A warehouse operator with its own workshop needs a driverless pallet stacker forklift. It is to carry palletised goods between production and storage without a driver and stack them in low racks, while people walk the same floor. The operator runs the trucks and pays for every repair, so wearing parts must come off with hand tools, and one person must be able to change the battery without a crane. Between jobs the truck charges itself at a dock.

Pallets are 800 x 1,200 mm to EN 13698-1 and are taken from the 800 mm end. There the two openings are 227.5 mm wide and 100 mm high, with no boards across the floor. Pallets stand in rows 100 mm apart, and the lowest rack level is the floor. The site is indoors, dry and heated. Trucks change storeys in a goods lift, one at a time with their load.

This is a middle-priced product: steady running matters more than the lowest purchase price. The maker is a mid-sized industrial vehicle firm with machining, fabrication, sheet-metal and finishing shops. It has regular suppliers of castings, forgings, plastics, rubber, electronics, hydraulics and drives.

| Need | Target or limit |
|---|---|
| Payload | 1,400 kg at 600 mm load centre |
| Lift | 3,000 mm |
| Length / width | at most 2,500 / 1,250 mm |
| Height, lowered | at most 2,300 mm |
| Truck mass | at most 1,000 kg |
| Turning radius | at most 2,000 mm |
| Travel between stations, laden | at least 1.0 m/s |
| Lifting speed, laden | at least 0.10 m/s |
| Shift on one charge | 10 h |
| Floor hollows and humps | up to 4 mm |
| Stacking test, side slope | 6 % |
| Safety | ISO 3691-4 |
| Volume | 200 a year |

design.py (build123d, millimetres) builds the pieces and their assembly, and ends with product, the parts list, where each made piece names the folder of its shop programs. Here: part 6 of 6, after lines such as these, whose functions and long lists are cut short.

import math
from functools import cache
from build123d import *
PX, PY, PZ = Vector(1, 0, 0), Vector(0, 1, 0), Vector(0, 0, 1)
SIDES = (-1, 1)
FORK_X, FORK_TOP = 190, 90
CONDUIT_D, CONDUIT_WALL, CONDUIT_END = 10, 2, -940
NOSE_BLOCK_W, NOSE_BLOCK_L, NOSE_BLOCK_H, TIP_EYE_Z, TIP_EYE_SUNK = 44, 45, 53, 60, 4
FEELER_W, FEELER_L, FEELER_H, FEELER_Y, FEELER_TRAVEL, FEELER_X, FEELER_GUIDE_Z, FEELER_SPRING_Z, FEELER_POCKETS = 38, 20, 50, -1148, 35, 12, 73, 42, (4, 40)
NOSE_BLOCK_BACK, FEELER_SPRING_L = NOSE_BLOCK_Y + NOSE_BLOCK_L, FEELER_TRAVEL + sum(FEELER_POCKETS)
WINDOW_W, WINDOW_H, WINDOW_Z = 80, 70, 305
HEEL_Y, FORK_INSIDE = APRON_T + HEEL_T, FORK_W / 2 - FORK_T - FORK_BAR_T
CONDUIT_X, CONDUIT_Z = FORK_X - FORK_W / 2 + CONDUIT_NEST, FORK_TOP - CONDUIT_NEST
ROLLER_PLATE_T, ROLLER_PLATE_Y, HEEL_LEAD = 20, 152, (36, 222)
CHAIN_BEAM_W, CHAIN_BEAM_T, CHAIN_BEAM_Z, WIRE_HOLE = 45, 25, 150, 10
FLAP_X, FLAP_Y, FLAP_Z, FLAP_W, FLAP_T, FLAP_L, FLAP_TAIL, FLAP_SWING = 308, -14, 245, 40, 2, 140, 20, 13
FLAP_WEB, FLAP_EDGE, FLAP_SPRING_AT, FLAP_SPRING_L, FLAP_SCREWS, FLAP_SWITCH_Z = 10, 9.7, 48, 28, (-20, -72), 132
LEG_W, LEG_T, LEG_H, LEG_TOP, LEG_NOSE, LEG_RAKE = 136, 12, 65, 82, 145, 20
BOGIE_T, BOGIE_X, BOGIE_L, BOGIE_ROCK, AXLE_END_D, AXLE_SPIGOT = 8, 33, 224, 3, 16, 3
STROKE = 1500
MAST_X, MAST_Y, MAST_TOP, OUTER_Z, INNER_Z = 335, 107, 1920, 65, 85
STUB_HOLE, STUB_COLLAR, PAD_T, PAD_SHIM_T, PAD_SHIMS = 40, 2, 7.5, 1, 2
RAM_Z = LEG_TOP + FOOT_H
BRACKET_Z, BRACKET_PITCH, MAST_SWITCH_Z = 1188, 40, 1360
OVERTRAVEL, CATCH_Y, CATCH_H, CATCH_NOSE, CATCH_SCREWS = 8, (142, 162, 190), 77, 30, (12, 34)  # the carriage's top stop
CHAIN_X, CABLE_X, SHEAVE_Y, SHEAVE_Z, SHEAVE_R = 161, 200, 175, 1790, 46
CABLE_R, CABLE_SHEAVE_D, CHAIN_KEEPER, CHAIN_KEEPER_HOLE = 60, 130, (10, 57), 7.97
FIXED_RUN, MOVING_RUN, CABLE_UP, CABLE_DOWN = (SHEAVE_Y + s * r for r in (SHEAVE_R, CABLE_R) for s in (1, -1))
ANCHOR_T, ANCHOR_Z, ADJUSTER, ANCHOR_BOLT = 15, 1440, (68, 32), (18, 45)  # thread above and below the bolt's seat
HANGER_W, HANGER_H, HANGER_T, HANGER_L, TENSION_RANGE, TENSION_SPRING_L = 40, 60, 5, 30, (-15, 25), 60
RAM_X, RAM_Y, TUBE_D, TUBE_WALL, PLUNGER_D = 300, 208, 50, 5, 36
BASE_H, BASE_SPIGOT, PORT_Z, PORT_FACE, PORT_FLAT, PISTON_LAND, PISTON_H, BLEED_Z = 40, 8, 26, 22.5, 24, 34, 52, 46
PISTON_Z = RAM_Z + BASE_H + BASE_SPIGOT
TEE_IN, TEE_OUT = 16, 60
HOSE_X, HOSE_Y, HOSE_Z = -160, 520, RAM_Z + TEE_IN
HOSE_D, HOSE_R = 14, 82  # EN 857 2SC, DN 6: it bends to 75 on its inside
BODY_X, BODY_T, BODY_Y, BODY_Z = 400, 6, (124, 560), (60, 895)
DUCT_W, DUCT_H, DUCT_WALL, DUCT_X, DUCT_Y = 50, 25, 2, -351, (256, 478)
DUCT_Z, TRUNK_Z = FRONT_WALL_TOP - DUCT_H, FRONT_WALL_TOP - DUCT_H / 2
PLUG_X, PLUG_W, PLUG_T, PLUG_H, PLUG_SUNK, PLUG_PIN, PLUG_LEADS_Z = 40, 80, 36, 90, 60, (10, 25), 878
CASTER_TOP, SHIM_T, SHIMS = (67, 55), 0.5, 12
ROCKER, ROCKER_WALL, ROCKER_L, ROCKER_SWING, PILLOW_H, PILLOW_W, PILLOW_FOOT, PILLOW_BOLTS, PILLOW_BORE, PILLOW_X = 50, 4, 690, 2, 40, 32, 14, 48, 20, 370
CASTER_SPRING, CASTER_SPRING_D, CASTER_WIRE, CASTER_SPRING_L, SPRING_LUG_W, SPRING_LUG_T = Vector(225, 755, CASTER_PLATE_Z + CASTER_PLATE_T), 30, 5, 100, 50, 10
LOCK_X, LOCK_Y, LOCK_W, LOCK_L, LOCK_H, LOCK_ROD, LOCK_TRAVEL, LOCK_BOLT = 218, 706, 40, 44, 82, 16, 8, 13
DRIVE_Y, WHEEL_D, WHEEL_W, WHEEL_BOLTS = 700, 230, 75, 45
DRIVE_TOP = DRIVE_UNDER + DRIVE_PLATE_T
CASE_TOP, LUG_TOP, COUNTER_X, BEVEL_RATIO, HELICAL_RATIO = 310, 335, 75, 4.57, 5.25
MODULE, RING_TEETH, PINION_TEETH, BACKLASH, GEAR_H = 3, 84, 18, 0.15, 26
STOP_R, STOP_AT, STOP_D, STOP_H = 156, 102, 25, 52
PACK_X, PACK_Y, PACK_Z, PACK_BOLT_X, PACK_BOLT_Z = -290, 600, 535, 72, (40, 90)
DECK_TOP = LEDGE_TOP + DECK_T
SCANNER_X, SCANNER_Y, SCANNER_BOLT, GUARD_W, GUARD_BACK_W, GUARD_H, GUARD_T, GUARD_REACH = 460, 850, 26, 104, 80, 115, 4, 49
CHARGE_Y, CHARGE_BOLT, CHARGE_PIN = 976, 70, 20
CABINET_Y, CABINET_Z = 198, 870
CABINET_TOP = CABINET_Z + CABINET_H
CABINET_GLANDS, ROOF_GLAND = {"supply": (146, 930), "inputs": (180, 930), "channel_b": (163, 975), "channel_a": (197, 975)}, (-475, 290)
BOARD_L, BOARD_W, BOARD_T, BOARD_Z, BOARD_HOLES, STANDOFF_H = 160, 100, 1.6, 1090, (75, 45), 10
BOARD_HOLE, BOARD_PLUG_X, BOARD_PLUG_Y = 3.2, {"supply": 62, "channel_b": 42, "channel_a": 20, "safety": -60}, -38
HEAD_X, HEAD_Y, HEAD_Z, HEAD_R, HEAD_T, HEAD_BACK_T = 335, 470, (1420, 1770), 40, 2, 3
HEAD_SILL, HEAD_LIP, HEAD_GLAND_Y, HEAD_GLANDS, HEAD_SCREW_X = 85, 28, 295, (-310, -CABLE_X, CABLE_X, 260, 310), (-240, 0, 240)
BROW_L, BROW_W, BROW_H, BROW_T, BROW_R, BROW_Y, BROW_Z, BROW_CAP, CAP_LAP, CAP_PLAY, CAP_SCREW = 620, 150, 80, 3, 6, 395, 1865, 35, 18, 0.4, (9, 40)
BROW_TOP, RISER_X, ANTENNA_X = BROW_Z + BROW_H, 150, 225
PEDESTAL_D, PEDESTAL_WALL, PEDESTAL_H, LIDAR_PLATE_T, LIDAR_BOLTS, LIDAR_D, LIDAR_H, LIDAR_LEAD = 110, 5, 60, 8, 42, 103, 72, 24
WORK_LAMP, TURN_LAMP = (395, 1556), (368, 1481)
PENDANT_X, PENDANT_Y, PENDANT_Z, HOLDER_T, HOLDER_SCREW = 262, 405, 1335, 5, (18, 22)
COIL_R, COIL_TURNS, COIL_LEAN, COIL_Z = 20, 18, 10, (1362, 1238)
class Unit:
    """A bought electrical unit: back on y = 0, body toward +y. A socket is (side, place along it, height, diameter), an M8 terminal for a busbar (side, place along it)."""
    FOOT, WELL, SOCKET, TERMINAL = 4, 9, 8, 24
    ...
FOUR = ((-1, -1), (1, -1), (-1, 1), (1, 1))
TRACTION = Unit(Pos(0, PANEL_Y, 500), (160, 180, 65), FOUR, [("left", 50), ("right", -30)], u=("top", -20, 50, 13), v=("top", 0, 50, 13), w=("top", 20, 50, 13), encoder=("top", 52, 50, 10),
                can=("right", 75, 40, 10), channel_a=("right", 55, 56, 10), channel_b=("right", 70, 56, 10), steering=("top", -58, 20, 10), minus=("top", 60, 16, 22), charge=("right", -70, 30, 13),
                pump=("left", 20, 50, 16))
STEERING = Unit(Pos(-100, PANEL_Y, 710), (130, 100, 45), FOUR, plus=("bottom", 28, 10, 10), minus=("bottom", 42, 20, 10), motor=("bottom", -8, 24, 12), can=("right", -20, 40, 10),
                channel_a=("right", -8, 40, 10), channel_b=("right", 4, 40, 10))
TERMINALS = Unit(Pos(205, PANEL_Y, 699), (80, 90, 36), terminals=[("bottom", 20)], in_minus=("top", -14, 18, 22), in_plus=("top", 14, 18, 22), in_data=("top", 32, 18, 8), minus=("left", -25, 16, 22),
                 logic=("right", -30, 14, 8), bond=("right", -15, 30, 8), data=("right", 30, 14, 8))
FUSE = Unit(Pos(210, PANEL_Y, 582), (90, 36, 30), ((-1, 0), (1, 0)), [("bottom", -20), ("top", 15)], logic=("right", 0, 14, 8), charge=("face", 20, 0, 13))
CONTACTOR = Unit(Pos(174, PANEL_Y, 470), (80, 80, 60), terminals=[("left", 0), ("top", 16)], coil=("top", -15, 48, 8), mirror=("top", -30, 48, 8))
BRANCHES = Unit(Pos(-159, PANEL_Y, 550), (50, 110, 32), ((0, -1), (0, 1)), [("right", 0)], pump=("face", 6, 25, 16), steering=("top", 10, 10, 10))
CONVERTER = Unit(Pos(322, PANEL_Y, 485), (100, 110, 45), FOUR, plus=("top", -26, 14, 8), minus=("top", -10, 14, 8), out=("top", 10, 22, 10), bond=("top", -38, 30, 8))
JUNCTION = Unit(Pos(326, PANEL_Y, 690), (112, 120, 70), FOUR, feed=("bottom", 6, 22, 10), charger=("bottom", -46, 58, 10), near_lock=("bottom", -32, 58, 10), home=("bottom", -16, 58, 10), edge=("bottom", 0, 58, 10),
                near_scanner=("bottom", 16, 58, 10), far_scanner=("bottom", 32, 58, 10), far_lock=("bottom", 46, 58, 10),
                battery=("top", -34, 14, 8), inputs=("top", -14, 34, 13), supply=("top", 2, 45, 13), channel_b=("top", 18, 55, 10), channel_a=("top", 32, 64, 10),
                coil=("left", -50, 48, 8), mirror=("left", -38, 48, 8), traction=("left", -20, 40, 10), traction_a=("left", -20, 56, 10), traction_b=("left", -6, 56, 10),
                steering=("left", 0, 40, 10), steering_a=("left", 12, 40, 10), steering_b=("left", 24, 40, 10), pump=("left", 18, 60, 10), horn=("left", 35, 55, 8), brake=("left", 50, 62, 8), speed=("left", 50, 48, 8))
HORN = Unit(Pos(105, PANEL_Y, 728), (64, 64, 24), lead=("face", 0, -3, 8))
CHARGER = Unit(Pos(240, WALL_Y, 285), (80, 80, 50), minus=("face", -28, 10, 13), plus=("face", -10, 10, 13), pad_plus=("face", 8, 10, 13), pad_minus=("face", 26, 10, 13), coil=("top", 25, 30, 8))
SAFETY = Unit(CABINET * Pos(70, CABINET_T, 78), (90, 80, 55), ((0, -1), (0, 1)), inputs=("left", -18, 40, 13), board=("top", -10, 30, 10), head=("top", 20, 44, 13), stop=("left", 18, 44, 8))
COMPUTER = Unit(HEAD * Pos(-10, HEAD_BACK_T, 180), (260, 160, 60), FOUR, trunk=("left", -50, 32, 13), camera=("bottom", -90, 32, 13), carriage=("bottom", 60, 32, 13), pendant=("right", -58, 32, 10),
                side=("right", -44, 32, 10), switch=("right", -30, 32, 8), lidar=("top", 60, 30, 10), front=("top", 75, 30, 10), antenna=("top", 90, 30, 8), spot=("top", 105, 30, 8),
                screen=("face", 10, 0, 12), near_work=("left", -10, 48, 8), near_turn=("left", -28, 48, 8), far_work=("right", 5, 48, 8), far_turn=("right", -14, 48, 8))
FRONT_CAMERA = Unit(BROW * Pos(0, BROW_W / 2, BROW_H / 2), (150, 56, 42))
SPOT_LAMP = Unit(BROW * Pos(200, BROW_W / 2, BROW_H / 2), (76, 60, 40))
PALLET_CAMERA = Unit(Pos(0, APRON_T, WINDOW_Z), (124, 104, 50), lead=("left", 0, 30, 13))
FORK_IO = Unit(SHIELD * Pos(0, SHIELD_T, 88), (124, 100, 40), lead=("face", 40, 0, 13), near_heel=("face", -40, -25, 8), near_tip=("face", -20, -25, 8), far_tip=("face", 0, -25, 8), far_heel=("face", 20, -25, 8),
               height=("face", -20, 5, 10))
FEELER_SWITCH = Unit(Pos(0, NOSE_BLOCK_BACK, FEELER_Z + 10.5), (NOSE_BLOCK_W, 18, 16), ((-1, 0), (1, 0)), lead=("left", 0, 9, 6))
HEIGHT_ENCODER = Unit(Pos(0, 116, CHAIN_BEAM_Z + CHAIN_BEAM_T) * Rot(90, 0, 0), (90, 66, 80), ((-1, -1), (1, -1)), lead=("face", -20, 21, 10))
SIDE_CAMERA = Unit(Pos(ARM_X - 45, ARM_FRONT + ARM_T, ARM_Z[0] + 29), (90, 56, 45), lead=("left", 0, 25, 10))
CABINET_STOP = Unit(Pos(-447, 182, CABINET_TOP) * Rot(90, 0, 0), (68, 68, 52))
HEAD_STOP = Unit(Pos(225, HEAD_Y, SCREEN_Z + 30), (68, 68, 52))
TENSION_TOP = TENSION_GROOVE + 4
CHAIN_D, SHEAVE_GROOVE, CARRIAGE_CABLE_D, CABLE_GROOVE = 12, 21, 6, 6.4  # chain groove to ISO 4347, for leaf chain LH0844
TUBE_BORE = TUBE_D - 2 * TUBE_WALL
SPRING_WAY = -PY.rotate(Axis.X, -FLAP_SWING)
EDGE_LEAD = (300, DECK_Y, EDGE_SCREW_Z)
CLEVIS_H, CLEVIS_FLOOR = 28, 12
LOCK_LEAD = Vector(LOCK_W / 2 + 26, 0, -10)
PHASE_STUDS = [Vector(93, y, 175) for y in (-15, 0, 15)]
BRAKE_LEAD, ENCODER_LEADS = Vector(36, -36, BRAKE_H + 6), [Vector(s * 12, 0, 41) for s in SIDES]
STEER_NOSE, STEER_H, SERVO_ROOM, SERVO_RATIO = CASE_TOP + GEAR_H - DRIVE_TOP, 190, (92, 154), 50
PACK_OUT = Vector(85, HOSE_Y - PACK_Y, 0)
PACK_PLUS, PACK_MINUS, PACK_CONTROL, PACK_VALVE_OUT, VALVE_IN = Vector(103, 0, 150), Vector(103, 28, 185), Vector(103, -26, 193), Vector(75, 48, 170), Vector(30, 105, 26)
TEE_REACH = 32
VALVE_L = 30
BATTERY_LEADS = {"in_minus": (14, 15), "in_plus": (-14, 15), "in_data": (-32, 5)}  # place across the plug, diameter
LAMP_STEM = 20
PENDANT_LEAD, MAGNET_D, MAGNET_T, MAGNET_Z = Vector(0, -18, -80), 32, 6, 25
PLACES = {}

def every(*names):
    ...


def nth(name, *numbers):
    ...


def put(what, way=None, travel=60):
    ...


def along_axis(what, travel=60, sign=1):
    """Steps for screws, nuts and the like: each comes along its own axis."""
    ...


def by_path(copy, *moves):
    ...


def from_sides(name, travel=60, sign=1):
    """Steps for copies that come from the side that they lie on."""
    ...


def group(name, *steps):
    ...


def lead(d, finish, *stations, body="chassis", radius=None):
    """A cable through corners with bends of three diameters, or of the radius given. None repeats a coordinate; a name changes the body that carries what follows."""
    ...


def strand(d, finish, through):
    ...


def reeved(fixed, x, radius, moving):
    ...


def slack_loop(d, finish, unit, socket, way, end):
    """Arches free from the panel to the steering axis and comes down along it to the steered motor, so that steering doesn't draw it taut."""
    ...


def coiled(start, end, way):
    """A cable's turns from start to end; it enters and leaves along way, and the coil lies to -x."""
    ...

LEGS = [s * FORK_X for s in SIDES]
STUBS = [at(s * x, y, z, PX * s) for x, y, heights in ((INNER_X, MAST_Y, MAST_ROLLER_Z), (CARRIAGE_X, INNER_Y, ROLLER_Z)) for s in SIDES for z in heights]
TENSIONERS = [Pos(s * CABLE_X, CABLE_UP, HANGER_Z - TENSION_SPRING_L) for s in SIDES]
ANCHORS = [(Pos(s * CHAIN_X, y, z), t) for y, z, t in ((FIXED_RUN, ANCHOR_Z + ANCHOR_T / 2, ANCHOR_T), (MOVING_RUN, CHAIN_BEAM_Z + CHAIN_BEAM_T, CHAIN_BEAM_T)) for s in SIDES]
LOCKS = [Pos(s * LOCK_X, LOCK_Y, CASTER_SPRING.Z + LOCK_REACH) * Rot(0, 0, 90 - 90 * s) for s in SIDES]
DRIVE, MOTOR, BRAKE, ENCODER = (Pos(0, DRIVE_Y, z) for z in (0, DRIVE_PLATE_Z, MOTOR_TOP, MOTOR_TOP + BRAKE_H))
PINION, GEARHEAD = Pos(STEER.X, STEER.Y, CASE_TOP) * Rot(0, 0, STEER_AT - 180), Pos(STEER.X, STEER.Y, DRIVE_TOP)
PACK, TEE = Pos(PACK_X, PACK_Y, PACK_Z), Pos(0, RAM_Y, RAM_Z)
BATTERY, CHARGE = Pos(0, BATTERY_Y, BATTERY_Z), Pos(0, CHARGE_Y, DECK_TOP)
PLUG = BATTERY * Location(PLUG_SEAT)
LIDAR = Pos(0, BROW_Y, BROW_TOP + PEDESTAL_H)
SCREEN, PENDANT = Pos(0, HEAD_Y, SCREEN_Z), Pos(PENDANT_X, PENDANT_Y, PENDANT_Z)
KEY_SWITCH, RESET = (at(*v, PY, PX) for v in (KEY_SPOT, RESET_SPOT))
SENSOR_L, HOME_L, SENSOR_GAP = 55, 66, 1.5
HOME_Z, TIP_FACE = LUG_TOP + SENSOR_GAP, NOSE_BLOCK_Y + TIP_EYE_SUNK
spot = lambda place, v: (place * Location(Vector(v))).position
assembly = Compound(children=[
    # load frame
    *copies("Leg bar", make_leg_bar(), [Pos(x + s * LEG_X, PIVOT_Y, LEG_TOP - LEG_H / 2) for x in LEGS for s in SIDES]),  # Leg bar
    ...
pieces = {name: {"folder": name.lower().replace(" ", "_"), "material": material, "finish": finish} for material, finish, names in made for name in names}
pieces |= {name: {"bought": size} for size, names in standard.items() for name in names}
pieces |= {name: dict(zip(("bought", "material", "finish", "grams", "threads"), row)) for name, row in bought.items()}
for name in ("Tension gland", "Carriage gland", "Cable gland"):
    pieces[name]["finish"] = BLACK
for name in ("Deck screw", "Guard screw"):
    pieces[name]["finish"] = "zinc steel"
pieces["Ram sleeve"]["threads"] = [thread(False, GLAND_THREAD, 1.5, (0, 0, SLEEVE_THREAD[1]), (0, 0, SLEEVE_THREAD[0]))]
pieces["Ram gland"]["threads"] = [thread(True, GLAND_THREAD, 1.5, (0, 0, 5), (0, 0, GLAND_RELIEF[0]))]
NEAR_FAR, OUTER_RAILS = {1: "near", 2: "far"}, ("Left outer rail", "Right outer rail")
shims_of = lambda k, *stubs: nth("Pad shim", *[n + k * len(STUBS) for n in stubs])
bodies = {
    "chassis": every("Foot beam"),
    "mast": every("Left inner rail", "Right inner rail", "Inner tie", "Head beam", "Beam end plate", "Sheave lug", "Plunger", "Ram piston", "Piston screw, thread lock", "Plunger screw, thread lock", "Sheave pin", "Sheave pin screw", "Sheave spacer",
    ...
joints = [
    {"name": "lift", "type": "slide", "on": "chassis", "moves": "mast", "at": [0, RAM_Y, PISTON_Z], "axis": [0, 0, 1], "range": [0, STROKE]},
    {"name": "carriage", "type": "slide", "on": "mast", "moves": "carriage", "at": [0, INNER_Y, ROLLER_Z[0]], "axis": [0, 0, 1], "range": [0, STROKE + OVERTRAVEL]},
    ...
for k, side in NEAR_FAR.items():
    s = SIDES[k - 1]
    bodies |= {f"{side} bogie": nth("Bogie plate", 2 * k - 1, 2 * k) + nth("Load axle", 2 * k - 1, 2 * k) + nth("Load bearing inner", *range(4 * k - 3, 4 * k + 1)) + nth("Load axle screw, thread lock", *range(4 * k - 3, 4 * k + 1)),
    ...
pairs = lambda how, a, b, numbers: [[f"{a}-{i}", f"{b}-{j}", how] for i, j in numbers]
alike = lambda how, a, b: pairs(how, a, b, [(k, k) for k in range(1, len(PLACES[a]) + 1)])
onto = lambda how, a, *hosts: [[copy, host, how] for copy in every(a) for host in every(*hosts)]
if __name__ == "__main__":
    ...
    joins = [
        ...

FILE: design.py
        *onto("weld", "Roller plate", "Heel bar", "Carriage tie", "Chain beam"), *onto("weld", "Long picket", "Carriage tie", "Backrest hoop", "Mid rail"), *onto("weld", "Short picket", "Backrest hoop", "Mid rail"),
        *alike("weld", "Heel rib", "Fork"), *alike("weld", "Heel rib", "Roller plate"), *onto("weld", "Heel rib", "Heel bar", "Chain beam"),
        *onto("press", "Hoop plug", "Backrest hoop"), *alike("press", "Flap pin", "Flap block"),
        *alike("press", "Flap stud", "Heel flap"),  # studs, standoffs and clinch nuts are self-clinching: the sheet flows into their ribs and grooves, which aren't drawn
        *onto("weld", "Side plate", "Front bulkhead", "Rear bulkhead", "Battery floor", "Ledge"), *onto("weld", "Battery floor", "Front bulkhead", "Rear bulkhead"), *onto("weld", "Drive web", "Rear bulkhead", "Drive plate", "Ledge"),
        *onto("weld", "Drive plate", "Rear bulkhead", "Side plate", "Steering stop"), *alike("weld", "Spring lug", "Drive web"), *onto("weld", "Rocker tube", "Rocker journal", "Caster plate"),
        *pairs("weld", "Hood tab", "Side plate", [(k, (k + 2) // 3) for k in range(1, 7)]), *pairs("weld", "Lid bracket", "Front bulkhead", [(1, 1), (3, 1)]), *pairs("weld", "Lid bracket", "Rear bulkhead", [(2, 1), (4, 1)]),
        *onto("press", "Traction rotor", "Brake disc"),  # the disc floats on a splined hub
        *onto("crimp", "Rivet nut", "Brow"),  # upset behind the wall with a setting tool
        *onto("weld", "Bumper rim", "Bumper deck"), *onto("press", "Cabinet", "Cabinet nut", "Board standoff"), *onto("press", "Head shell", "Shell nut"),
        *onto("press", "Head back", "Head nut"), *onto("press", "IO shield", "Shield nut"), *alike("press", "Lid nut", "Lid bracket"),
        *onto("weld", "Brow gusset", "Head back", "Brow"), *onto("weld", "Head end", "Head shell"), *onto("magnet", "Pendant magnet", "Pendant holder"), *onto("rests", "Battery", "Battery runner"),
    ]

    def bogie(k):
        steps = []
        for n in (2 * k - 1, 2 * k):
            rings = lambda m: nth("Load bearing inner", m) + nth("Load bearing outer", m)
            steps += group(f"load roller {n}", put(nth("Load axle", n)), put(rings(2 * n - 1), -PX), put(nth("Load roller", n), PX, 80), put(rings(2 * n), PX))
        name = f"{NEAR_FAR[k]} bogie"
        return steps + group(name, put(nth("Bogie plate", 2 * k - 1)), *[put(f"@load roller {n}", PX) for n in (2 * k - 1, 2 * k)], put(nth("Bogie plate", 2 * k), PX),
                             along_axis(nth("Load axle screw, thread lock", *range(4 * k - 3, 4 * k + 1)))) + put("@" + name, -PZ, 100)

    def ram(k):
        one, side = lambda name: nth(name, k), NEAR_FAR[k]
        return [*group(f"{side} plunger", put(one("Plunger")), put(one("Ram piston"), -PZ), along_axis(one("Piston screw, thread lock"))),
                *group(f"{side} gland", put(one("Ram gland")), put(one("Rod seal"), -PZ), put(one("Wiper"), PZ), put(one("Gland O-ring"), -PZ)),
                *group(f"{side} ram", put(one("Ram tube")), put(one("Ram base"), -PZ), put(one("Ram sleeve"), PZ), put(f"@{side} plunger", PZ, 1650), put(f"@{side} gland", PZ, 200)), *put(f"@{side} ram", PZ, 1800)]

    def roller_plate(k):
        name = f"{NEAR_FAR[k]} roller plate"
        return [*group(name, put(nth("Roller plate", k)), along_axis(nth("Stub axle", 2 * k + 3, 2 * k + 4))), *put("@" + name, PY, 160)]

    def rollers(*numbers):
        sides = [[n for n in numbers if STUBS[n - 1].position.X * s > 0] for s in SIDES]
        return [step for s, some in zip(SIDES, sides) for step in
                [*[t for n in some for t in put(nth("Mast roller inner", n) + nth("Mast roller outer", n), PX * s)], *[t for k in range(PAD_SHIMS) for t in put(shims_of(k, *some), PX * s)],
                 *put(nth("Thrust pad", *some), PX * s), *put(nth("Pad screw, thread lock", *some), PX * s)]]

    def sheave(k):
        rings, out, name = lambda m: nth("Sheave bearing inner", m) + nth("Sheave bearing outer", m), PX * SIDES[k - 1], f"{NEAR_FAR[k]} sheave"
        return [*group(name, put(nth("Chain sheave", k)), put(rings(2 * k - 1), -PX), put(nth("Sheave spacer", 3 * k - 1), PX), put(rings(2 * k), PX), put(nth("Sheave spacer", 3 * k - 2), -PX), put(nth("Sheave spacer", 3 * k), PX)),
                *put("@" + name, -PY, 150), *put(nth("Sheave pin", k), -out, 90), *put(nth("Cable sheave", k), out, 14), *put(nth("Sheave washer", k), out, 20), *put(nth("Sheave screw, thread lock", k), out, 20),
                *put(nth("Chain keeper", k), -out, 70)]

    def anchors(name, first):
        return [step for k, bolt in enumerate(every(name), first) for step in [*group(f"anchor {k}", put([bolt]), put(nth("Anchor lock nut", k), -PZ)), *put(f"@anchor {k}", PZ), *put(nth("Anchor nut", k), -PZ, 40)]]

    def tensioner(k):
        name = f"{NEAR_FAR[k]} tensioner"
        return [*group(name, put(nth("Tension sleeve", k)), along_axis(nth("Tension gland", k)), put(nth("Tension spring", k), PZ, 90)), *by_path("@" + name, -PZ * 30, -PY * 100), *put(nth("Tension clip", k), -PY)]

    def flap(k):
        name = f"{NEAR_FAR[k]} flap"
        return [*group(name, put(nth("Heel flap", k)), along_axis(nth("Flap stud", k), sign=-1)), *put(nth("Flap spring", k), SPRING_WAY), *put("@" + name, SPRING_WAY), *put(nth("Flap pin", k), PX * SIDES[k - 1])]

    def through_door(name, *numbers):
        """Into the cabinet by its door, then along their own axes."""
        return [step for k in numbers for place in [PLACES[name][k - 1]] for step in by_path(f"{name}-{k}", Plane(place).z_dir * 20, PY * (CABINET_Y - place.position.Y), -PX * 150)]

    def unit(name, way, screws, travel=80):
        return put(name, way, travel) + along_axis(screws, travel)

    # Each frame is welded whole and painted before anything is fitted to it. Chains, hoses and cables are laid, and the rams bled, before the covers go on
    order = [
        *put("Foot beam"), *put("Torsion box", -PZ), *put("Leg bar", -PZ), *put(nth("Leg flange", 2, 4), -PZ, 80), *put(nth("Leg flange", 1, 3), -PZ), *put("Leg tie", PZ), *put("Pivot boss", PZ), *put("Mast shoe", -PZ),
        *put(every(*OUTER_RAILS), PZ, 200), *put(nth("Rail lip", 1, 2), -PY), *from_sides("Foot cheek"), *from_sides("Tie cheek"), *from_sides("Top cheek"),
        *put("Anchor plate", PY, 100), *put("Cross bar", PY), *put("Tension hanger", -PZ), *from_sides("Corner post"), *put("Post plug", PZ), *from_sides("Post cap"),
        *bogie(1), *bogie(2), *from_sides("Bogie pin", 150), *along_axis("Bogie pin screw"),
        *[step for k in range(PAD_SHIMS) for step in along_axis(nth("Side shim", 2 * k + 1, 2 * k + 2))], *along_axis("Side pad"), *along_axis("Side pad screw, thread lock"), *along_axis("Ram steady"),
        *ram(1), *ram(2), *along_axis("Ram foot screw, thread lock", 150), *along_axis("Burst valve", 30), *along_axis("Bleed plug", 30), *unit("Hose tee", PZ, "Tee screw"), *along_axis("Wire eye"),
        *anchors("Chain adjuster", 1), *along_axis("Anchor grommet"), *tensioner(1), *tensioner(2),
        *group("carriage", put("Apron"), put("Heel bar", PY), put("Heel block", PY), put("Fork", -PZ, 80), put("Tip conduit", -PZ), put("Fork bar", -PZ), put("Nose block", -PZ), put("Heel rib", PY, 420), put("Carriage tie", PY), roller_plate(1), roller_plate(2), put("Chain beam", PY),
               put("Long picket", PY), put("Mid rail", PY), put("Short picket", PY), put("Backrest hoop", PZ, 200), put("Hoop plug", -PZ), along_axis("Heel grommet"), rollers(5, 6, 7, 8),
               anchors("Chain anchor", 3), along_axis("Carriage gland"), unit("Pallet camera", PY, "Pallet camera screw"), unit("Height encoder", PZ, "Height encoder screw", 100),
               put("IO shield", PY), along_axis("Shield nut"), along_axis("Shield screw", 100), unit("Fork IO module", PY, "IO module screw"),
               put("Tip sensor", -PY), put("Tip sensor nut", PY, 30), put("Feeler spring", -PY), put("Feeler block", -PY), along_axis("Feeler guide", 100), unit("Feeler switch", PY, "Feeler switch screw", 30),
               unit("Tip guard", -PZ, "Tip guard screw", 100), unit("Heel sensor", -PY, "Heel sensor screw"), unit("Flap block", -PY, "Flap block screw"), flap(1), flap(2)),
        *group("inner mast", put("Inner tie"), put("Left inner rail", -PX), put("Right inner rail", PX), put(nth("Rail lip", 3, 4), -PY), put("Head beam", PY), from_sides("Beam end plate"), put("Sheave lug", -PZ), along_axis(nth("Stub axle", 1, 2, 3, 4)),
               rollers(1, 2, 3, 4), sheave(1), sheave(2), along_axis("Sheave pin screw"), put("@carriage", -PZ, 1100), unit("Carriage stop", PY, "Carriage stop screw")),
        *put("@inner mast", PZ, 1950), *along_axis("Plunger screw, thread lock", 120),
        *group("drive frame", put("Front bulkhead"), put("Battery floor", PY), put("Rear bulkhead", PY), put("Lid bracket", PZ, 100), along_axis("Lid nut", 30), from_sides("Side plate"), put("Drive web", PY), put("Drive plate", PZ), put("Steering stop", -PZ),
               from_sides("Spring lug"), put("Ledge", -PZ), put("Hood tab", PY), put("Cable duct", PZ), along_axis("Duct bush", 30), along_axis("Hose grommet"), along_axis("Plate grommet")),
        *put("@drive frame", PY, 200), *along_axis("Mast washer", 230), *along_axis("Mast bolt, thread lock", 230),
        *group("drive unit", put(every("Gear case", "Wheel shaft", "Wheel bearing", "Hub seal", "Countershaft", "Countershaft bearing", "Input pinion", "Pinion bearing", "Sleeve bearing")), put(every("Drive rim", "Drive tyre"), -PX, 100), along_axis("Wheel bolt"),
               put("Ring gear", PZ), put(every("Slewing ring inner", "Slewing ring outer"), PZ), put(every("Traction motor housing", "Traction stator", "Traction rotor", "Rotor bearing"), PZ, 150),
               along_axis("Drive stack screw", 300), put(every("Brake body", "Brake disc", "Brake release screw"), PZ, 100), along_axis("Brake screw", 80), unit("Motor encoder", PZ, "Encoder screw")),
        *put("Steering home switch", PZ), *along_axis("Home switch nut"),
        *put("@drive unit", -PZ, 700), *along_axis("Slewing ring screw", 300),
        *put(every("Steering motor", "Steering stator", "Steering rotor", "Servo bearing", "Steering shaft"), PZ, 300), *along_axis("Steering motor screw", 250), *put("Steering pinion", -PZ), *along_axis("Pinion washer"), *along_axis("Pinion screw, thread lock"),
        *unit("Charge contactor", PY, "Charge contactor screw"), *along_axis(nth("Spring guide screw", 3, 4)),
        *[step for k in (1, 2) for step in put(nth("Rocker lock", k) + nth("Lock plunger", k), -PZ)], *along_axis("Lock screw"),
        *group("rocker", put("Rocker tube"), from_sides("Rocker journal"), put("Caster plate", PZ), along_axis(nth("Spring guide screw", 1, 2)), put("Caster spring", PZ), from_sides("Pillow block")),
        *put("@rocker", -PZ, 300), *[step for k in (1, 2) for step in by_path(f"Pillow block screw-{k}", PY * 60, -PZ * 120)], *along_axis(nth("Pillow block screw", 3, 4)),
        *along_axis("Pillow block nut"), *along_axis("Rocker stop screw"),
        *[step for k in range(SHIMS) for step in put(nth("Caster shim", 2 * k + 1, 2 * k + 2), -PZ)],
        *[step for k in (1, 2) for step in put(nth("Caster top", k) + nth("Caster fork", k) + nth("Caster wheel", k), -PZ, 160)], *along_axis("Caster screw, thread lock", 160), *along_axis("Shim stop screw"),
        *group("power pack", put("Valve block"), unit("Gear pump", -PZ, "Pump screw", 200), put("Oil tank", -PZ, 330), unit("Pump motor", PZ, "Tank screw", 210)),
        *by_path("@power pack", PZ * 100, PY * 20, PZ * 650), *along_axis("Power pack screw, thread lock", 200),
        *group("panel", put("Electrical panel"), put(every("Traction controller", "Steering controller", "Terminal block", "Lead cleat", "Main fuse", "Main contactor", "Branch fuses", "DC converter", "Junction box", "Horn"), PY), along_axis("Panel unit screw", 90),
               unit("Busbar", PY, "Busbar screw"), unit("Cable shelf", PY, "Shelf screw")),
        *put("@panel", PZ, 520), *along_axis("Panel screw", 80),
        *group("bumper", put("Bumper deck"), put("Bumper rim", -PZ), put(every("Edge rail", "Safety edge"), PY, 900), along_axis("Edge screw"), along_axis("Deck cap"), put("Scanner guard", PZ),
               *[by_path(copy, PZ * 9, (PY * 120).rotate(Axis.Z, -45 * s)) for copy, s in zip(every("Safety scanner"), SIDES)], along_axis("Scanner screw"), along_axis("Guard screw"),
               unit("Charge block", PZ, "Charge block screw"), along_axis("Charge block nut"), unit("Charge contact", PY, "Contact screw")),
        *put("@bumper", PZ, 900), *along_axis("Deck screw"),
        *[step for copy in every("Battery runner") for step in by_path(copy, PZ * 20, PX * 820)],
        *[step for k in (1, 5) for step in by_path(f"Runner screw-{k}", PZ * 100, PX * 150, PZ * 600)], *along_axis(nth("Runner screw", 2, 3, 4, 6, 7, 8), 700),
        *put("Battery", PX, 820), *put("Battery plug", PZ, 80), *along_axis("Battery keeper"), *along_axis("Keeper screw"),
        *group("cabinet", put("Cabinet"), through_door("Cabinet nut", *range(1, 11)), along_axis(nth("Cabinet nut", 11, 12)), along_axis("Board standoff", sign=-1), along_axis(nth("Cable gland", *range(1, 6))), through_door("Gland nut", *range(1, 6)),
               unit("Output board", -PX, "Board screw", 60), by_path("Safety controller-1", -PX * 20, -PY * 50, -PX * 150), along_axis("Safety controller screw", 120),
               put(nth("Stop button box", 1) + nth("Stop button", 1), PZ), along_axis(nth("Stop box screw", 1, 2), 80)),
        *unit("Cabinet seat", -PX, "Seat screw"), *put("@cabinet", -PX, 150), *along_axis("Cabinet floor screw"), *put("Cabinet stay", PZ), *along_axis("Stay screw"),
        *put("Camera arm", PX), *along_axis("Bracket screw"), *unit("Side camera", PY, "Side camera screw"), *unit("Mast switch", PX, "Mast switch screw"), *unit("Cabinet door", -PX, "Door screw"),
        *group("lidar", put("Lidar plate"), put(every("Lidar", "Lidar cap"), PZ), along_axis("Lidar screw")),
        *group("head", put("Head back"), along_axis("Head nut", 30), put("Brow gusset", PY), put("Brow", PZ), along_axis("Rivet nut", 30), along_axis("Brow grommet", 30), put("Lidar pedestal", PZ), put("@lidar", PZ), along_axis("Pedestal screw", 200), put("Antenna", PZ), by_path("Antenna nut-1", -PZ * 25, PX * 150),
               from_sides("Brow cap"), along_axis("Brow cap screw"),
               put(every("Front camera", "Spot lamp", "Navigation computer"), PY), along_axis("Brow unit screw", 80), along_axis("Computer screw", 80), along_axis(nth("Cable gland", *range(6, 11))), along_axis(nth("Gland nut", *range(6, 11)), 30)),
        *put("@head", PY, 100), *along_axis("Head washer"), *along_axis("Head bolt, thread lock"),
        *group("head shell", put("Head shell"), along_axis("Shell nut", 30), from_sides("Head end"), along_axis("Work lamp"), along_axis("Turn lamp"), along_axis("Lamp nut", 30),
               put(every("Key switch", "Switch key"), PY), along_axis("Key switch nut", 30), put("Reset button", PY), along_axis("Reset button nut", 30), unit("Touch screen", PY, "Screen screw"),
               put(nth("Stop button box", 2) + nth("Stop button", 2), PY), along_axis(nth("Stop box screw", 3, 4), 80), unit("Pendant holder", -PZ, "Holder screw")),
        *put("@head shell", PY, 250), *along_axis("Shell screw"), *put(every("Pendant", "Pendant magnet"), -PY, 40),
        *unit("Battery lid", PZ, "Lid screw", 100), *by_path("Hood-1", PZ * 130, PY * 500), *along_axis("Hood washer"), *along_axis("Hood screw"),
    ]

    # Supply and wiring
    # Battery rail, 24 V, 300 A: battery - plug - cleat - terminal block on 70 mm2, then on busbars of 125 mm2 main fuse - main contactor - traction controller (80 A rated, 200 A peak) - branch fuses:
    #   200 A to the pump motor (170 A, 35 mm2), 30 A to the steering controller (9 A rated, 25 A peak, 4 mm2). While the pump runs, traction is held to its rated current: 271 A in all.
    #   The minus runs from the terminal block to the traction controller's stud; the frame carries no current.
    # The battery's BMS talks through the plug's pilot contacts, and opens the battery's own contactor when the key is off. The plug is pulled without tools, under the lid, and stays with the truck.
    # Charging, 75 A on 16 mm2: both contacts pass the two-pole charge contactor, plus to the main fuse's 100 A tap, minus to the traction controller's stud.
    #   Its coil has a switch on the output board, which closes only at the dock; the contacts are dead at all other times.
    # Logic rail, 24 V, 12 A: 20 A tap of the main fuse - DC converter - junction box - cabinet - head, with CAN in the same cables. Its 0 V is bonded to battery minus at one point, the terminal block.
    # Key switch, reset button, head stop button and the pendant's enabling switch join the trunk in its plug at the computer, on cores of their own, and go to the safety controller; the key also to converter and BMS.
    # Traction motor: three slack loops from its controller; a fourth to the encoder. Brake and the encoder's second output: two loops from the junction box. Steering motor and encoder: one hybrid cable.
    # Stop chain, category 3: inputs of the safety controller are both stop buttons, key, reset, enabling switch, safety edge, both scanners, the encoder's second output, the switches of brake and rocker locks
    #   and the mirror contacts of main and charge contactor; on CANopen Safety also steering angle, fork height, and the feelers and sensors of both fork tips.
    #   Each of its two outputs holds two relays of the output board. Channel A: main contactor, first torque-off input of both drives, the brake's plus. Channel B: pump contactor, lowering valve,
    #   second torque-off input of both drives, the brake's minus. Each channel has its own plug, screened cable and keyed sockets, none of which carries a permanent 24 V, and either alone ends the torque and closes the brake.
    #   The controller reads back both channels, the brake's minus and the relays' break contacts, and starts again only on reset.
    #   The brake's 1.04 A returns through the board to logic 0 V; a suppressor of 33 V across it ends the current in about 40 ms.
    # Speeds: the safety controller switches the scanners' fields, and allows 0.3 m/s at most with the forks over 500 mm; at that height it also takes the current off the rocker locks.
    #   Forks first it allows 0.3 m/s while both tip sensors see 300 mm free, else 0.1 m/s: the laden truck then stops in 16 mm, and a tripped feeler has 26 left.
    # Key at manual: fields and edge are muted, and the pendant drives, steers and lifts at 0.3 m/s at most while its enabling switch is held; the stop buttons stay live. A dead truck is pushed with the brake's release screws turned down.
    # Junction box: home switch, scanners, edge, horn, rocker locks. Computer: lidar, cameras, antenna, screen, lamps, pendant, mast switch. Fork IO module: height encoder, heel sensors, tip sensors, feeler switches.
    # Fixed runs are tied to the frame every 200 mm, the steering loops 100 mm from each end; ties, lugs and plugs aren't drawn
    PLUS, MINUS, SIGNAL, PHASE, HOSE = "#b02018 rubber", "black rubber", "#25272a rubber", "#d06a18 rubber", "black rubber"
    x_, y_, z_ = (lambda v: (v, None, None)), (lambda v: (None, v, None)), (lambda v: (None, None, v))
    elbow = lambda d, finish, a, b: lead(d, finish, a, x_(b.X), b)
    BOARD_FACE, BOARD_PLUGS = -BODY_X - STANDOFF_H - BOARD_T, BOARD_Z + BOARD_PLUG_Y
    RISERS = [(RISER_X + u * 6, BROW_Y + v * 6) for u, v in FOUR]
    riser = lambda name, k, z: (COMPUTER.socket(name), z_(1730 - 8 * k), (*RISERS[k], None), z_(z))
    trunk = lambda name, d, x: lead(d, SIGNAL, JUNCTION.socket(name), z_(TRUNK_Z), x_(DUCT_X + x), y_(CABINET_GLANDS[name][0]), z_(CABINET_GLANDS[name][1]), *in_cabinet_to[name])
    in_cabinet_to = {"inputs": [x_(SAFETY.socket("inputs").X), SAFETY.socket("inputs")], **{name: [x_(x), (None, CABINET_Y - BOARD_PLUG_X[name], BOARD_PLUGS), x_(BOARD_FACE)] for name, x in (("supply", -440), ("channel_b", -432), ("channel_a", -432))}}
    COIL_WAY = PY.rotate(Axis.X, COIL_LEAN)
    COIL_START, COIL_END = Vector(HEAD_GLANDS[3], HEAD_GLAND_Y, COIL_Z[0]), Vector(PENDANT_X, spot(PENDANT, PENDANT_LEAD).Y, COIL_Z[1])
    to_coil = lead(6, SIGNAL, COMPUTER.socket("pendant"), x_(HEAD_GLANDS[3]), COIL_START, COIL_START + COIL_WAY * 25)
    from_coil = lead(6, SIGNAL, COIL_END - COIL_WAY * 40, COIL_END, spot(PENDANT, PENDANT_LEAD))
    hose_elbow = lead(HOSE_D, HOSE, spot(PACK, PACK_OUT), x_(HOSE_X), z_(PACK_Z - 45))
    feed_hose = lead(HOSE_D, HOSE, (HOSE_X, HOSE_Y, DRIVE_TOP), z_(340), (None, 595, HOSE_Z), y_(376), (0, 368, None), y_(RAM_Y + TEE_REACH), radius=HOSE_R)
    cables = [
        # lift chains: LH0844 leaf chain, pinned in the anchors, drawn as round cords
        *[reeved(lead(CHAIN_D, "blackened steel", spot(fixed, PZ * (ADJUSTER[0] + CLEVIS_FLOOR)), z_(ANCHOR_Z + 130)), s * CHAIN_X, SHEAVE_R,
                 lead(CHAIN_D, "blackened steel", spot(moving, PZ * 60), spot(moving, PZ * (ANCHOR_BOLT[0] + CLEVIS_FLOOR)), body="carriage")) for s, (fixed, _), (moving, _) in zip(SIDES, ANCHORS, ANCHORS[2:])],
        # hydraulic hoses, compact DN 6, 400 bar; the feed leaves the pack in a swept steel elbow; each has 45 mm straight for its crimped ends and union nuts, which aren't drawn
        {**feed_hose, "through": hose_elbow["through"] + feed_hose["through"]},
        *[lead(HOSE_D, HOSE, spot(TEE, (s * TEE_REACH, 0, TEE_OUT)), x_(s * 100), (s * 180, None, RAM_Z + PORT_Z), x_(s * (RAM_X - PORT_FACE - VALVE_L)), radius=HOSE_R) for s in SIDES],
        # battery rail
        *[lead(d, colour, spot(PLUG, (0, y, PLUG_H + Unit.SOCKET)), z_(PLUG_LEADS_Z), x_(TERMINALS.socket(name).X), y_(TERMINALS.socket(name).Y), TERMINALS.socket(name))
          for (name, (y, d)), colour in zip(BATTERY_LEADS.items(), (MINUS, PLUS, SIGNAL))],
        lead(4, SIGNAL, TERMINALS.socket("data"), x_(265.5), z_(778), x_(JUNCTION.socket("battery").X), JUNCTION.socket("battery")), elbow(15, MINUS, TERMINALS.socket("minus"), TRACTION.socket("minus")),
        lead(10, PLUS, BRANCHES.socket("pump"), y_(PACK_Y), z_(spot(PACK, PACK_PLUS).Z), spot(PACK, PACK_PLUS)),
        lead(10, MINUS, TRACTION.socket("pump"), x_(-150), y_(spot(PACK, PACK_MINUS).Y), z_(spot(PACK, PACK_MINUS).Z), spot(PACK, PACK_MINUS)),
        lead(4, PLUS, BRANCHES.socket("steering"), z_(632), x_(STEERING.socket("plus").X), STEERING.socket("plus")), lead(4, MINUS, TRACTION.socket("steering"), STEERING.socket("minus")),
        lead(8, PHASE, spot(GEARHEAD, PZ * STEER_H), z_(615), (*tuple(STEERING.socket("motor"))[:2], None), STEERING.socket("motor")),
        *[lead(8, colour, spot(CHARGE, (s * CHARGE_PIN, 0, -6)), z_(52 + 7 * s), x_(CHARGER.socket(name).X), y_(860), z_(CHARGER.socket(name).Z), CHARGER.socket(name))
          for s, name, colour in ((1, "pad_plus", PLUS), (-1, "pad_minus", MINUS))],
        lead(8, PLUS, CHARGER.socket("plus"), y_(555), z_(FUSE.socket("charge").Z), FUSE.socket("charge")),
        lead(8, MINUS, CHARGER.socket("minus"), y_(575), z_(TRACTION.socket("charge").Z), x_(115), y_(TRACTION.socket("charge").Y), TRACTION.socket("charge")),
        *[slack_loop(8, PHASE, TRACTION, name, PZ, spot(MOTOR, stud)) for name, stud in zip("wvu", PHASE_STUDS)],
        slack_loop(5, SIGNAL, TRACTION, "encoder", PZ, spot(ENCODER, ENCODER_LEADS[0])), slack_loop(5, SIGNAL, JUNCTION, "speed", -PX, spot(ENCODER, ENCODER_LEADS[1])),
        slack_loop(5, SIGNAL, JUNCTION, "brake", -PX, spot(BRAKE, BRAKE_LEAD)),
        # logic rail and signals in the drive bay
        elbow(3, PLUS, FUSE.socket("logic"), CONVERTER.socket("plus")), lead(3, MINUS, TERMINALS.socket("logic"), x_(264), z_(615), x_(CONVERTER.socket("minus").X), CONVERTER.socket("minus")),
        lead(3, MINUS, TERMINALS.socket("bond"), x_(264), z_(605), x_(CONVERTER.socket("bond").X), CONVERTER.socket("bond")),
        lead(6, SIGNAL, CONVERTER.socket("out"), JUNCTION.socket("feed")), *[elbow(5, SIGNAL, JUNCTION.socket(name), CONTACTOR.socket(name)) for name in ("coil", "mirror")],
        *[lead(6, SIGNAL, JUNCTION.socket(start), x_(x), z_(TRACTION.socket(end).Z), TRACTION.socket(end)) for start, x, end in (("traction", 115, "can"), ("traction_a", 125, "channel_a"), ("traction_b", 113, "channel_b"))],
        lead(5, SIGNAL, CHARGER.socket("coil"), z_(350), (*tuple(JUNCTION.socket("charger"))[:2], None), JUNCTION.socket("charger")),
        *[lead(6, SIGNAL, JUNCTION.socket(start), STEERING.socket(end)) for start, end in (("steering", "can"), ("steering_a", "channel_a"), ("steering_b", "channel_b"))],
        lead(6, SIGNAL, JUNCTION.socket("pump"), x_(-100), spot(PACK, PACK_CONTROL + PX * 30), spot(PACK, PACK_CONTROL)), elbow(5, SIGNAL, JUNCTION.socket("horn"), HORN.socket("lead")),
        lead(5, SIGNAL, spot(PACK, PACK_VALVE_OUT), y_(spot(PACK, VALVE_IN).Y), x_(spot(PACK, VALVE_IN).X), spot(PACK, VALVE_IN)),
        lead(5, SIGNAL, (0, DRIVE_Y + STOP_R, HOME_Z + HOME_L), z_(425), x_(JUNCTION.socket("home").X), y_(JUNCTION.socket("home").Y), JUNCTION.socket("home")),
        lead(5, SIGNAL, spot(LOCKS[0], LOCK_LEAD), z_(300), y_(815), z_(400), x_(JUNCTION.socket("near_lock").X), y_(JUNCTION.socket("near_lock").Y), JUNCTION.socket("near_lock")),
        lead(5, SIGNAL, spot(LOCKS[1], LOCK_LEAD), z_(280), (*tuple(JUNCTION.socket("far_lock"))[:2], None), JUNCTION.socket("far_lock")),
        *[lead(5, SIGNAL, *start, z_(330), (*tuple(JUNCTION.socket(name))[:2], None), JUNCTION.socket(name)) for name, start in (
            ("far_scanner", [(SCANNER_X, SCANNER_Y, DECK_TOP + GUARD_T - 8), z_(60), (318, 835, None)]),
            ("near_scanner", [(-SCANNER_X, SCANNER_Y, DECK_TOP + GUARD_T - 8), z_(74), (-330, 988, None), x_(270), (300, 850, None)]),
            ("edge", [EDGE_LEAD, y_(930), (280, 860, None)]))],
        # cabinet
        trunk("inputs", 8, 13), trunk("supply", 8, 4), trunk("channel_b", 5, -5), trunk("channel_a", 5, -13),
        lead(6, SIGNAL, SAFETY.socket("board"), z_(BOARD_PLUGS), x_(BOARD_FACE)),
        lead(5, SIGNAL, SAFETY.socket("stop"), y_(CABINET_STOP.place.position.Y), z_(CABINET_TOP)),

        lead(10, SIGNAL, SAFETY.socket("head"), z_(1040), (*ROOF_GLAND, 1110), z_(1226), (HEAD_GLANDS[0], HEAD_GLAND_Y, None), z_(COMPUTER.socket("trunk").Z), COMPUTER.socket("trunk")),
        # head
        lead(6, SIGNAL, *riser("lidar", 0, BROW_Z + 30), (LIDAR_LEAD, BROW_Y, None), z_(LIDAR.position.Z - 6)),
        lead(6, SIGNAL, *riser("front", 2, BROW_Z + BROW_H / 2), (0, BROW_Y + 35, None), FRONT_CAMERA.place.position),
        lead(5, SIGNAL, *riser("antenna", 1, BROW_Z + 28), (ANTENNA_X, BROW_Y, None), z_(BROW_TOP - 10)),
        lead(5, SIGNAL, *riser("spot", 3, BROW_Z + BROW_H / 2), (SPOT_LAMP.place.position.X, BROW_Y + 25, None), SPOT_LAMP.place.position),
        lead(8, SIGNAL, COMPUTER.socket("screen"), spot(SCREEN, (0, -40, 0))),
        lead(5, SIGNAL, HEAD_STOP.place.position, y_(400), x_(-205), z_(COMPUTER.socket("trunk").Z), y_(HEAD_GLAND_Y), COMPUTER.socket("trunk")),
        lead(5, SIGNAL, spot(KEY_SWITCH, -PZ * LAMP_STEM), y_(390), x_(-180), (None, HEAD_GLAND_Y, COMPUTER.socket("trunk").Z), COMPUTER.socket("trunk")),
        lead(5, SIGNAL, spot(RESET, -PZ * LAMP_STEM), y_(420), x_(-193), y_(HEAD_GLAND_Y), COMPUTER.socket("trunk")),
        lead(3, SIGNAL, COMPUTER.socket("pendant"), x_(150), y_(345), x_(-170), z_(COMPUTER.socket("trunk").Z), y_(HEAD_GLAND_Y), COMPUTER.socket("trunk")),
        *[lead(5, SIGNAL, COMPUTER.socket(f"{side}_{name}"), x_(s * x), (None, *lamp), x_(s * (HEAD_X + HEAD_T - LAMP_STEM))) for s, side in zip(SIDES, NEAR_FAR.values()) for name, x, lamp in (("work", 250, WORK_LAMP), ("turn", 230, TURN_LAMP))],
        # the pendant's coiled lead draws out to 2.5 m
        {**to_coil, "through": to_coil["through"] + coiled(COIL_START + COIL_WAY * 25, COIL_END - COIL_WAY * 40, COIL_WAY) + from_coil["through"]},
        lead(5, SIGNAL, COMPUTER.socket("side"), x_(HEAD_GLANDS[4] - 2.5), z_(SIDE_CAMERA.socket("lead").Z), x_(375), y_(SIDE_CAMERA.socket("lead").Y), SIDE_CAMERA.socket("lead")),
        lead(5, SIGNAL, COMPUTER.socket("switch"), x_(HEAD_GLANDS[4] + 2.5), z_(MAST_SWITCH_Z), x_(MAST_X + 15), y_(MAST_Y + 24)),
        # carriage
        *[reeved(lead(CARRIAGE_CABLE_D, SIGNAL, COMPUTER.socket(name), z_(1475), x_(s * CABLE_X), z_(1350), y_(FIXED_RUN), z_(ANCHOR_Z + 25), (None, CABLE_UP, ANCHOR_Z + 60),
                      f"{side} tensioner", spot(place, PZ * -40), spot(place, PZ * TENSION_TOP)), s * CABLE_X, CABLE_R,
                 lead(CARRIAGE_CABLE_D, SIGNAL, (s * CABLE_X, CABLE_DOWN, CHAIN_BEAM_Z + 60), z_(126), x_(s * 105), y_(75), *rest, body="carriage")) for s, side, place, (name, rest) in zip(SIDES, NEAR_FAR.values(), TENSIONERS, (
            ("camera", [z_(WINDOW_Z), y_(PALLET_CAMERA.socket("lead").Y), PALLET_CAMERA.socket("lead")]),
            ("carriage", [z_(FORK_IO.socket("lead").Z), x_(FORK_IO.socket("lead").X), FORK_IO.socket("lead")])))],
        *[lead(4, SIGNAL, FORK_IO.socket(f"{side}_heel"), y_(68), z_(HEEL_LEAD[1]), y_(HEEL_LEAD[0]), x_(s * FLAP_X), z_(FLAP_SWITCH_Z), y_(0), body="carriage") for s, side in zip(SIDES, NEAR_FAR.values())],
        *[lead(4, SIGNAL, FORK_IO.socket(f"{side}_tip"), y_(68), z_(130), x_(s * 85), (s * CONDUIT_X, HEEL_Y + 12.5, 105), z_(CONDUIT_Z), y_(CONDUIT_END - 15), (s * FORK_X, -1000, TIP_EYE_Z), y_(TIP_FACE + SENSOR_L), body="carriage")
          for s, side in zip(SIDES, NEAR_FAR.values())],
        lead(5, SIGNAL, FORK_IO.socket("height"), y_(HEIGHT_ENCODER.socket("lead").Y), HEIGHT_ENCODER.socket("lead"), body="carriage"),
        strand(1, "stainless steel", [("carriage", Vector(0, MOVING_RUN, CHAIN_BEAM_Z + CHAIN_BEAM_T), -PZ), ("chassis", Vector(0, MOVING_RUN, LEG_TOP + 7), -PZ)]),
        # each feeler switch joins its fork's lead in the tip sensor's plug, on cores of its own
        *[lead(4, SIGNAL, FEELER_SWITCH.socket("lead") + PX * x, x_(x - 44), y_(-1000), (x, None, TIP_EYE_Z), y_(TIP_FACE + SENSOR_L), body="carriage") for x in LEGS],
    ]

    PAYLOAD, LOAD_CENTRE, RELIEF_BAR = 1400, 600, 180
    product = {
        "name": "Autonomous pallet stacker forklift",
        "yearly": 200,
        "pieces": pieces, "bodies": bodies, "joins": joins, "joints": joints, "order": order, "cables": cables,
        "stops": [{"joint": "lift", "at": 0, "between": ["Ram piston-1", "Ram base-1"]}, {"joint": "lift", "at": STROKE, "between": ["Ram piston-1", "Ram gland-1"]},
                  {"joint": "carriage", "at": STROKE + OVERTRAVEL, "between": ["Carriage stop-1", "Head beam-1"]},
                  *[{"joint": f"{side} flap", "at": angle, "between": [f"Heel flap-{k}", "Apron-1"]} for k, side in NEAR_FAR.items() for angle in (0, FLAP_SWING)],
                  *[{"joint": f"{side} feeler", "at": mm, "between": [copy, f"Nose block-{k}"]} for k, side in NEAR_FAR.items() for mm, copy in ((0, f"Feeler guide-{2 * k}"), (FEELER_TRAVEL, f"Feeler block-{k}"))],
                  *[{"joint": f"{side} tensioner", "at": mm, "between": [f"{name}-{k}", f"Tension hanger-{k}"]} for k, side in NEAR_FAR.items() for mm, name in zip(TENSION_RANGE, ("Tension clip", "Tension sleeve"))],
                  *[{"joint": "rocker", "at": s * ROCKER_SWING, "between": ["Caster plate-1", stop]} for s, stop in zip(SIDES, ("Rocker stop screw-1", "Drive web-1"))],
                  *[{"joint": f"{side} bogie", "at": angle, "between": [f"Bogie plate-{2 * k}", f"Leg tie-{2 * k - n}"]} for k, side in NEAR_FAR.items() for angle, n in ((-BOGIE_ROCK, 1), (BOGIE_ROCK, 0))],
                  *[{"joint": f"{side} lock", "at": s * LOCK_TRAVEL, "between": [f"Lock plunger-{k}", f"Rocker lock-{k}"]} for k, side in NEAR_FAR.items() for s in SIDES]],
        "followers": [{"joint": f"{side} lock", "between": [f"Lock plunger-{k}", f"Caster plate-{k}"], "toward": -1} for k, side in NEAR_FAR.items()],
        "couples": [{"follows": "carriage", "drive": "lift", "ratio": 1, "cable": True},  # two leaf chains
                    {"follows": "steering pinion", "drive": "steer", "ratio": -RING_TEETH / PINION_TEETH, "between": ["Steering pinion-1", "Ring gear-1"]},
                    {"follows": "steering rotor", "drive": "steering pinion", "ratio": SERVO_RATIO, "between": ["Steering rotor-1", "Steering shaft-1"], "unit": True},
                    {"follows": "countershaft", "drive": "traction", "ratio": BEVEL_RATIO, "between": ["Countershaft-1", "Wheel shaft-1"], "unit": True},
                    {"follows": "traction rotor", "drive": "countershaft", "ratio": -HELICAL_RATIO, "between": ["Input pinion-1", "Countershaft-1"], "unit": True}],
        "springs": [{"copy": f"{name}-{k}", "from": [foot.format(side), list(place.position)], "to": [head.format(side), list(spot(place, PZ * length))]}
                    for name, foot, head, length in (("Flap spring", "carriage", "{} flap", FLAP_SPRING_L), ("Feeler spring", "{} feeler", "carriage", FEELER_SPRING_L),
                                                     ("Tension spring", "{} tensioner", "chassis", TENSION_SPRING_L), ("Caster spring", "rocker", "chassis", CASTER_SPRING_L))
                    for (k, side), place in zip(NEAR_FAR.items(), PLACES[name])],
        "rolls": {"along": [0, 1, 0], "driven_by": "traction",
                  "wheels": [["traction", "Drive tyre-1"], *[[f"{side} caster wheel", f"Caster wheel-{k}"] for k, side in NEAR_FAR.items()], *[[f"load roller {k}", f"Load roller-{k}"] for k in range(1, 5)]]},
        "drives": [{"joint": "traction", "by": ["Traction stator-1", "Traction rotor-1"], "rated": 110, "peak": 280, "speed": 750, "brake": True},
                   {"joint": "steer", "by": ["Steering stator-1", "Steering rotor-1"], "rated": 105, "peak": 260, "speed": 75},
                   {"joint": "lift", "by": ["Ram tube-1", "Plunger-1"], "rated": 33000, "peak": 36500, "speed": 58, "brake": True}],  # both rams together, fed by the power pack; its check valve is the brake
        "tools": [{"on": "Fork-1", "at": [0, -LOAD_CENTRE, FORK_TOP], "payload_kg": PAYLOAD}],
        "carries": [{"on": every("Fork"), "newtons": round(PAYLOAD * 9.81)}],
        "spec": {"grams": 850000,
                 "volts": 24, "watts": 430, "run_hours": 10, "ip": 20,  # the watts are the mean of a shift; lifting takes 4 kW
                 "loads": [{"in": tube, "bar": RELIEF_BAR} for tube in every("Ram tube")],
                 "flows": [{"of": "oil", "bar": RELIEF_BAR, "in": [s * (RAM_X - PORT_FACE - VALVE_L + 2), RAM_Y, RAM_Z + PORT_Z], "out": [s * (RAM_X - TUBE_BORE / 2 + 1), RAM_Y, PISTON_Z + 500]} for s in SIDES]},
        "show": [{"move": {"traction": 300}, "seconds": 1.2}, {"move": {"near flap": FLAP_SWING, "far flap": FLAP_SWING}, "seconds": 0.3}, {"move": {"lift": STROKE}, "seconds": 2},
                 {"move": {"lift": 60}, "seconds": 1.5}, {"move": {"traction": 0}, "seconds": 1.2}, {"move": {"steer": 90}, "seconds": 0.6}, {"move": {"steer": 0}, "seconds": 0.6}],
    }
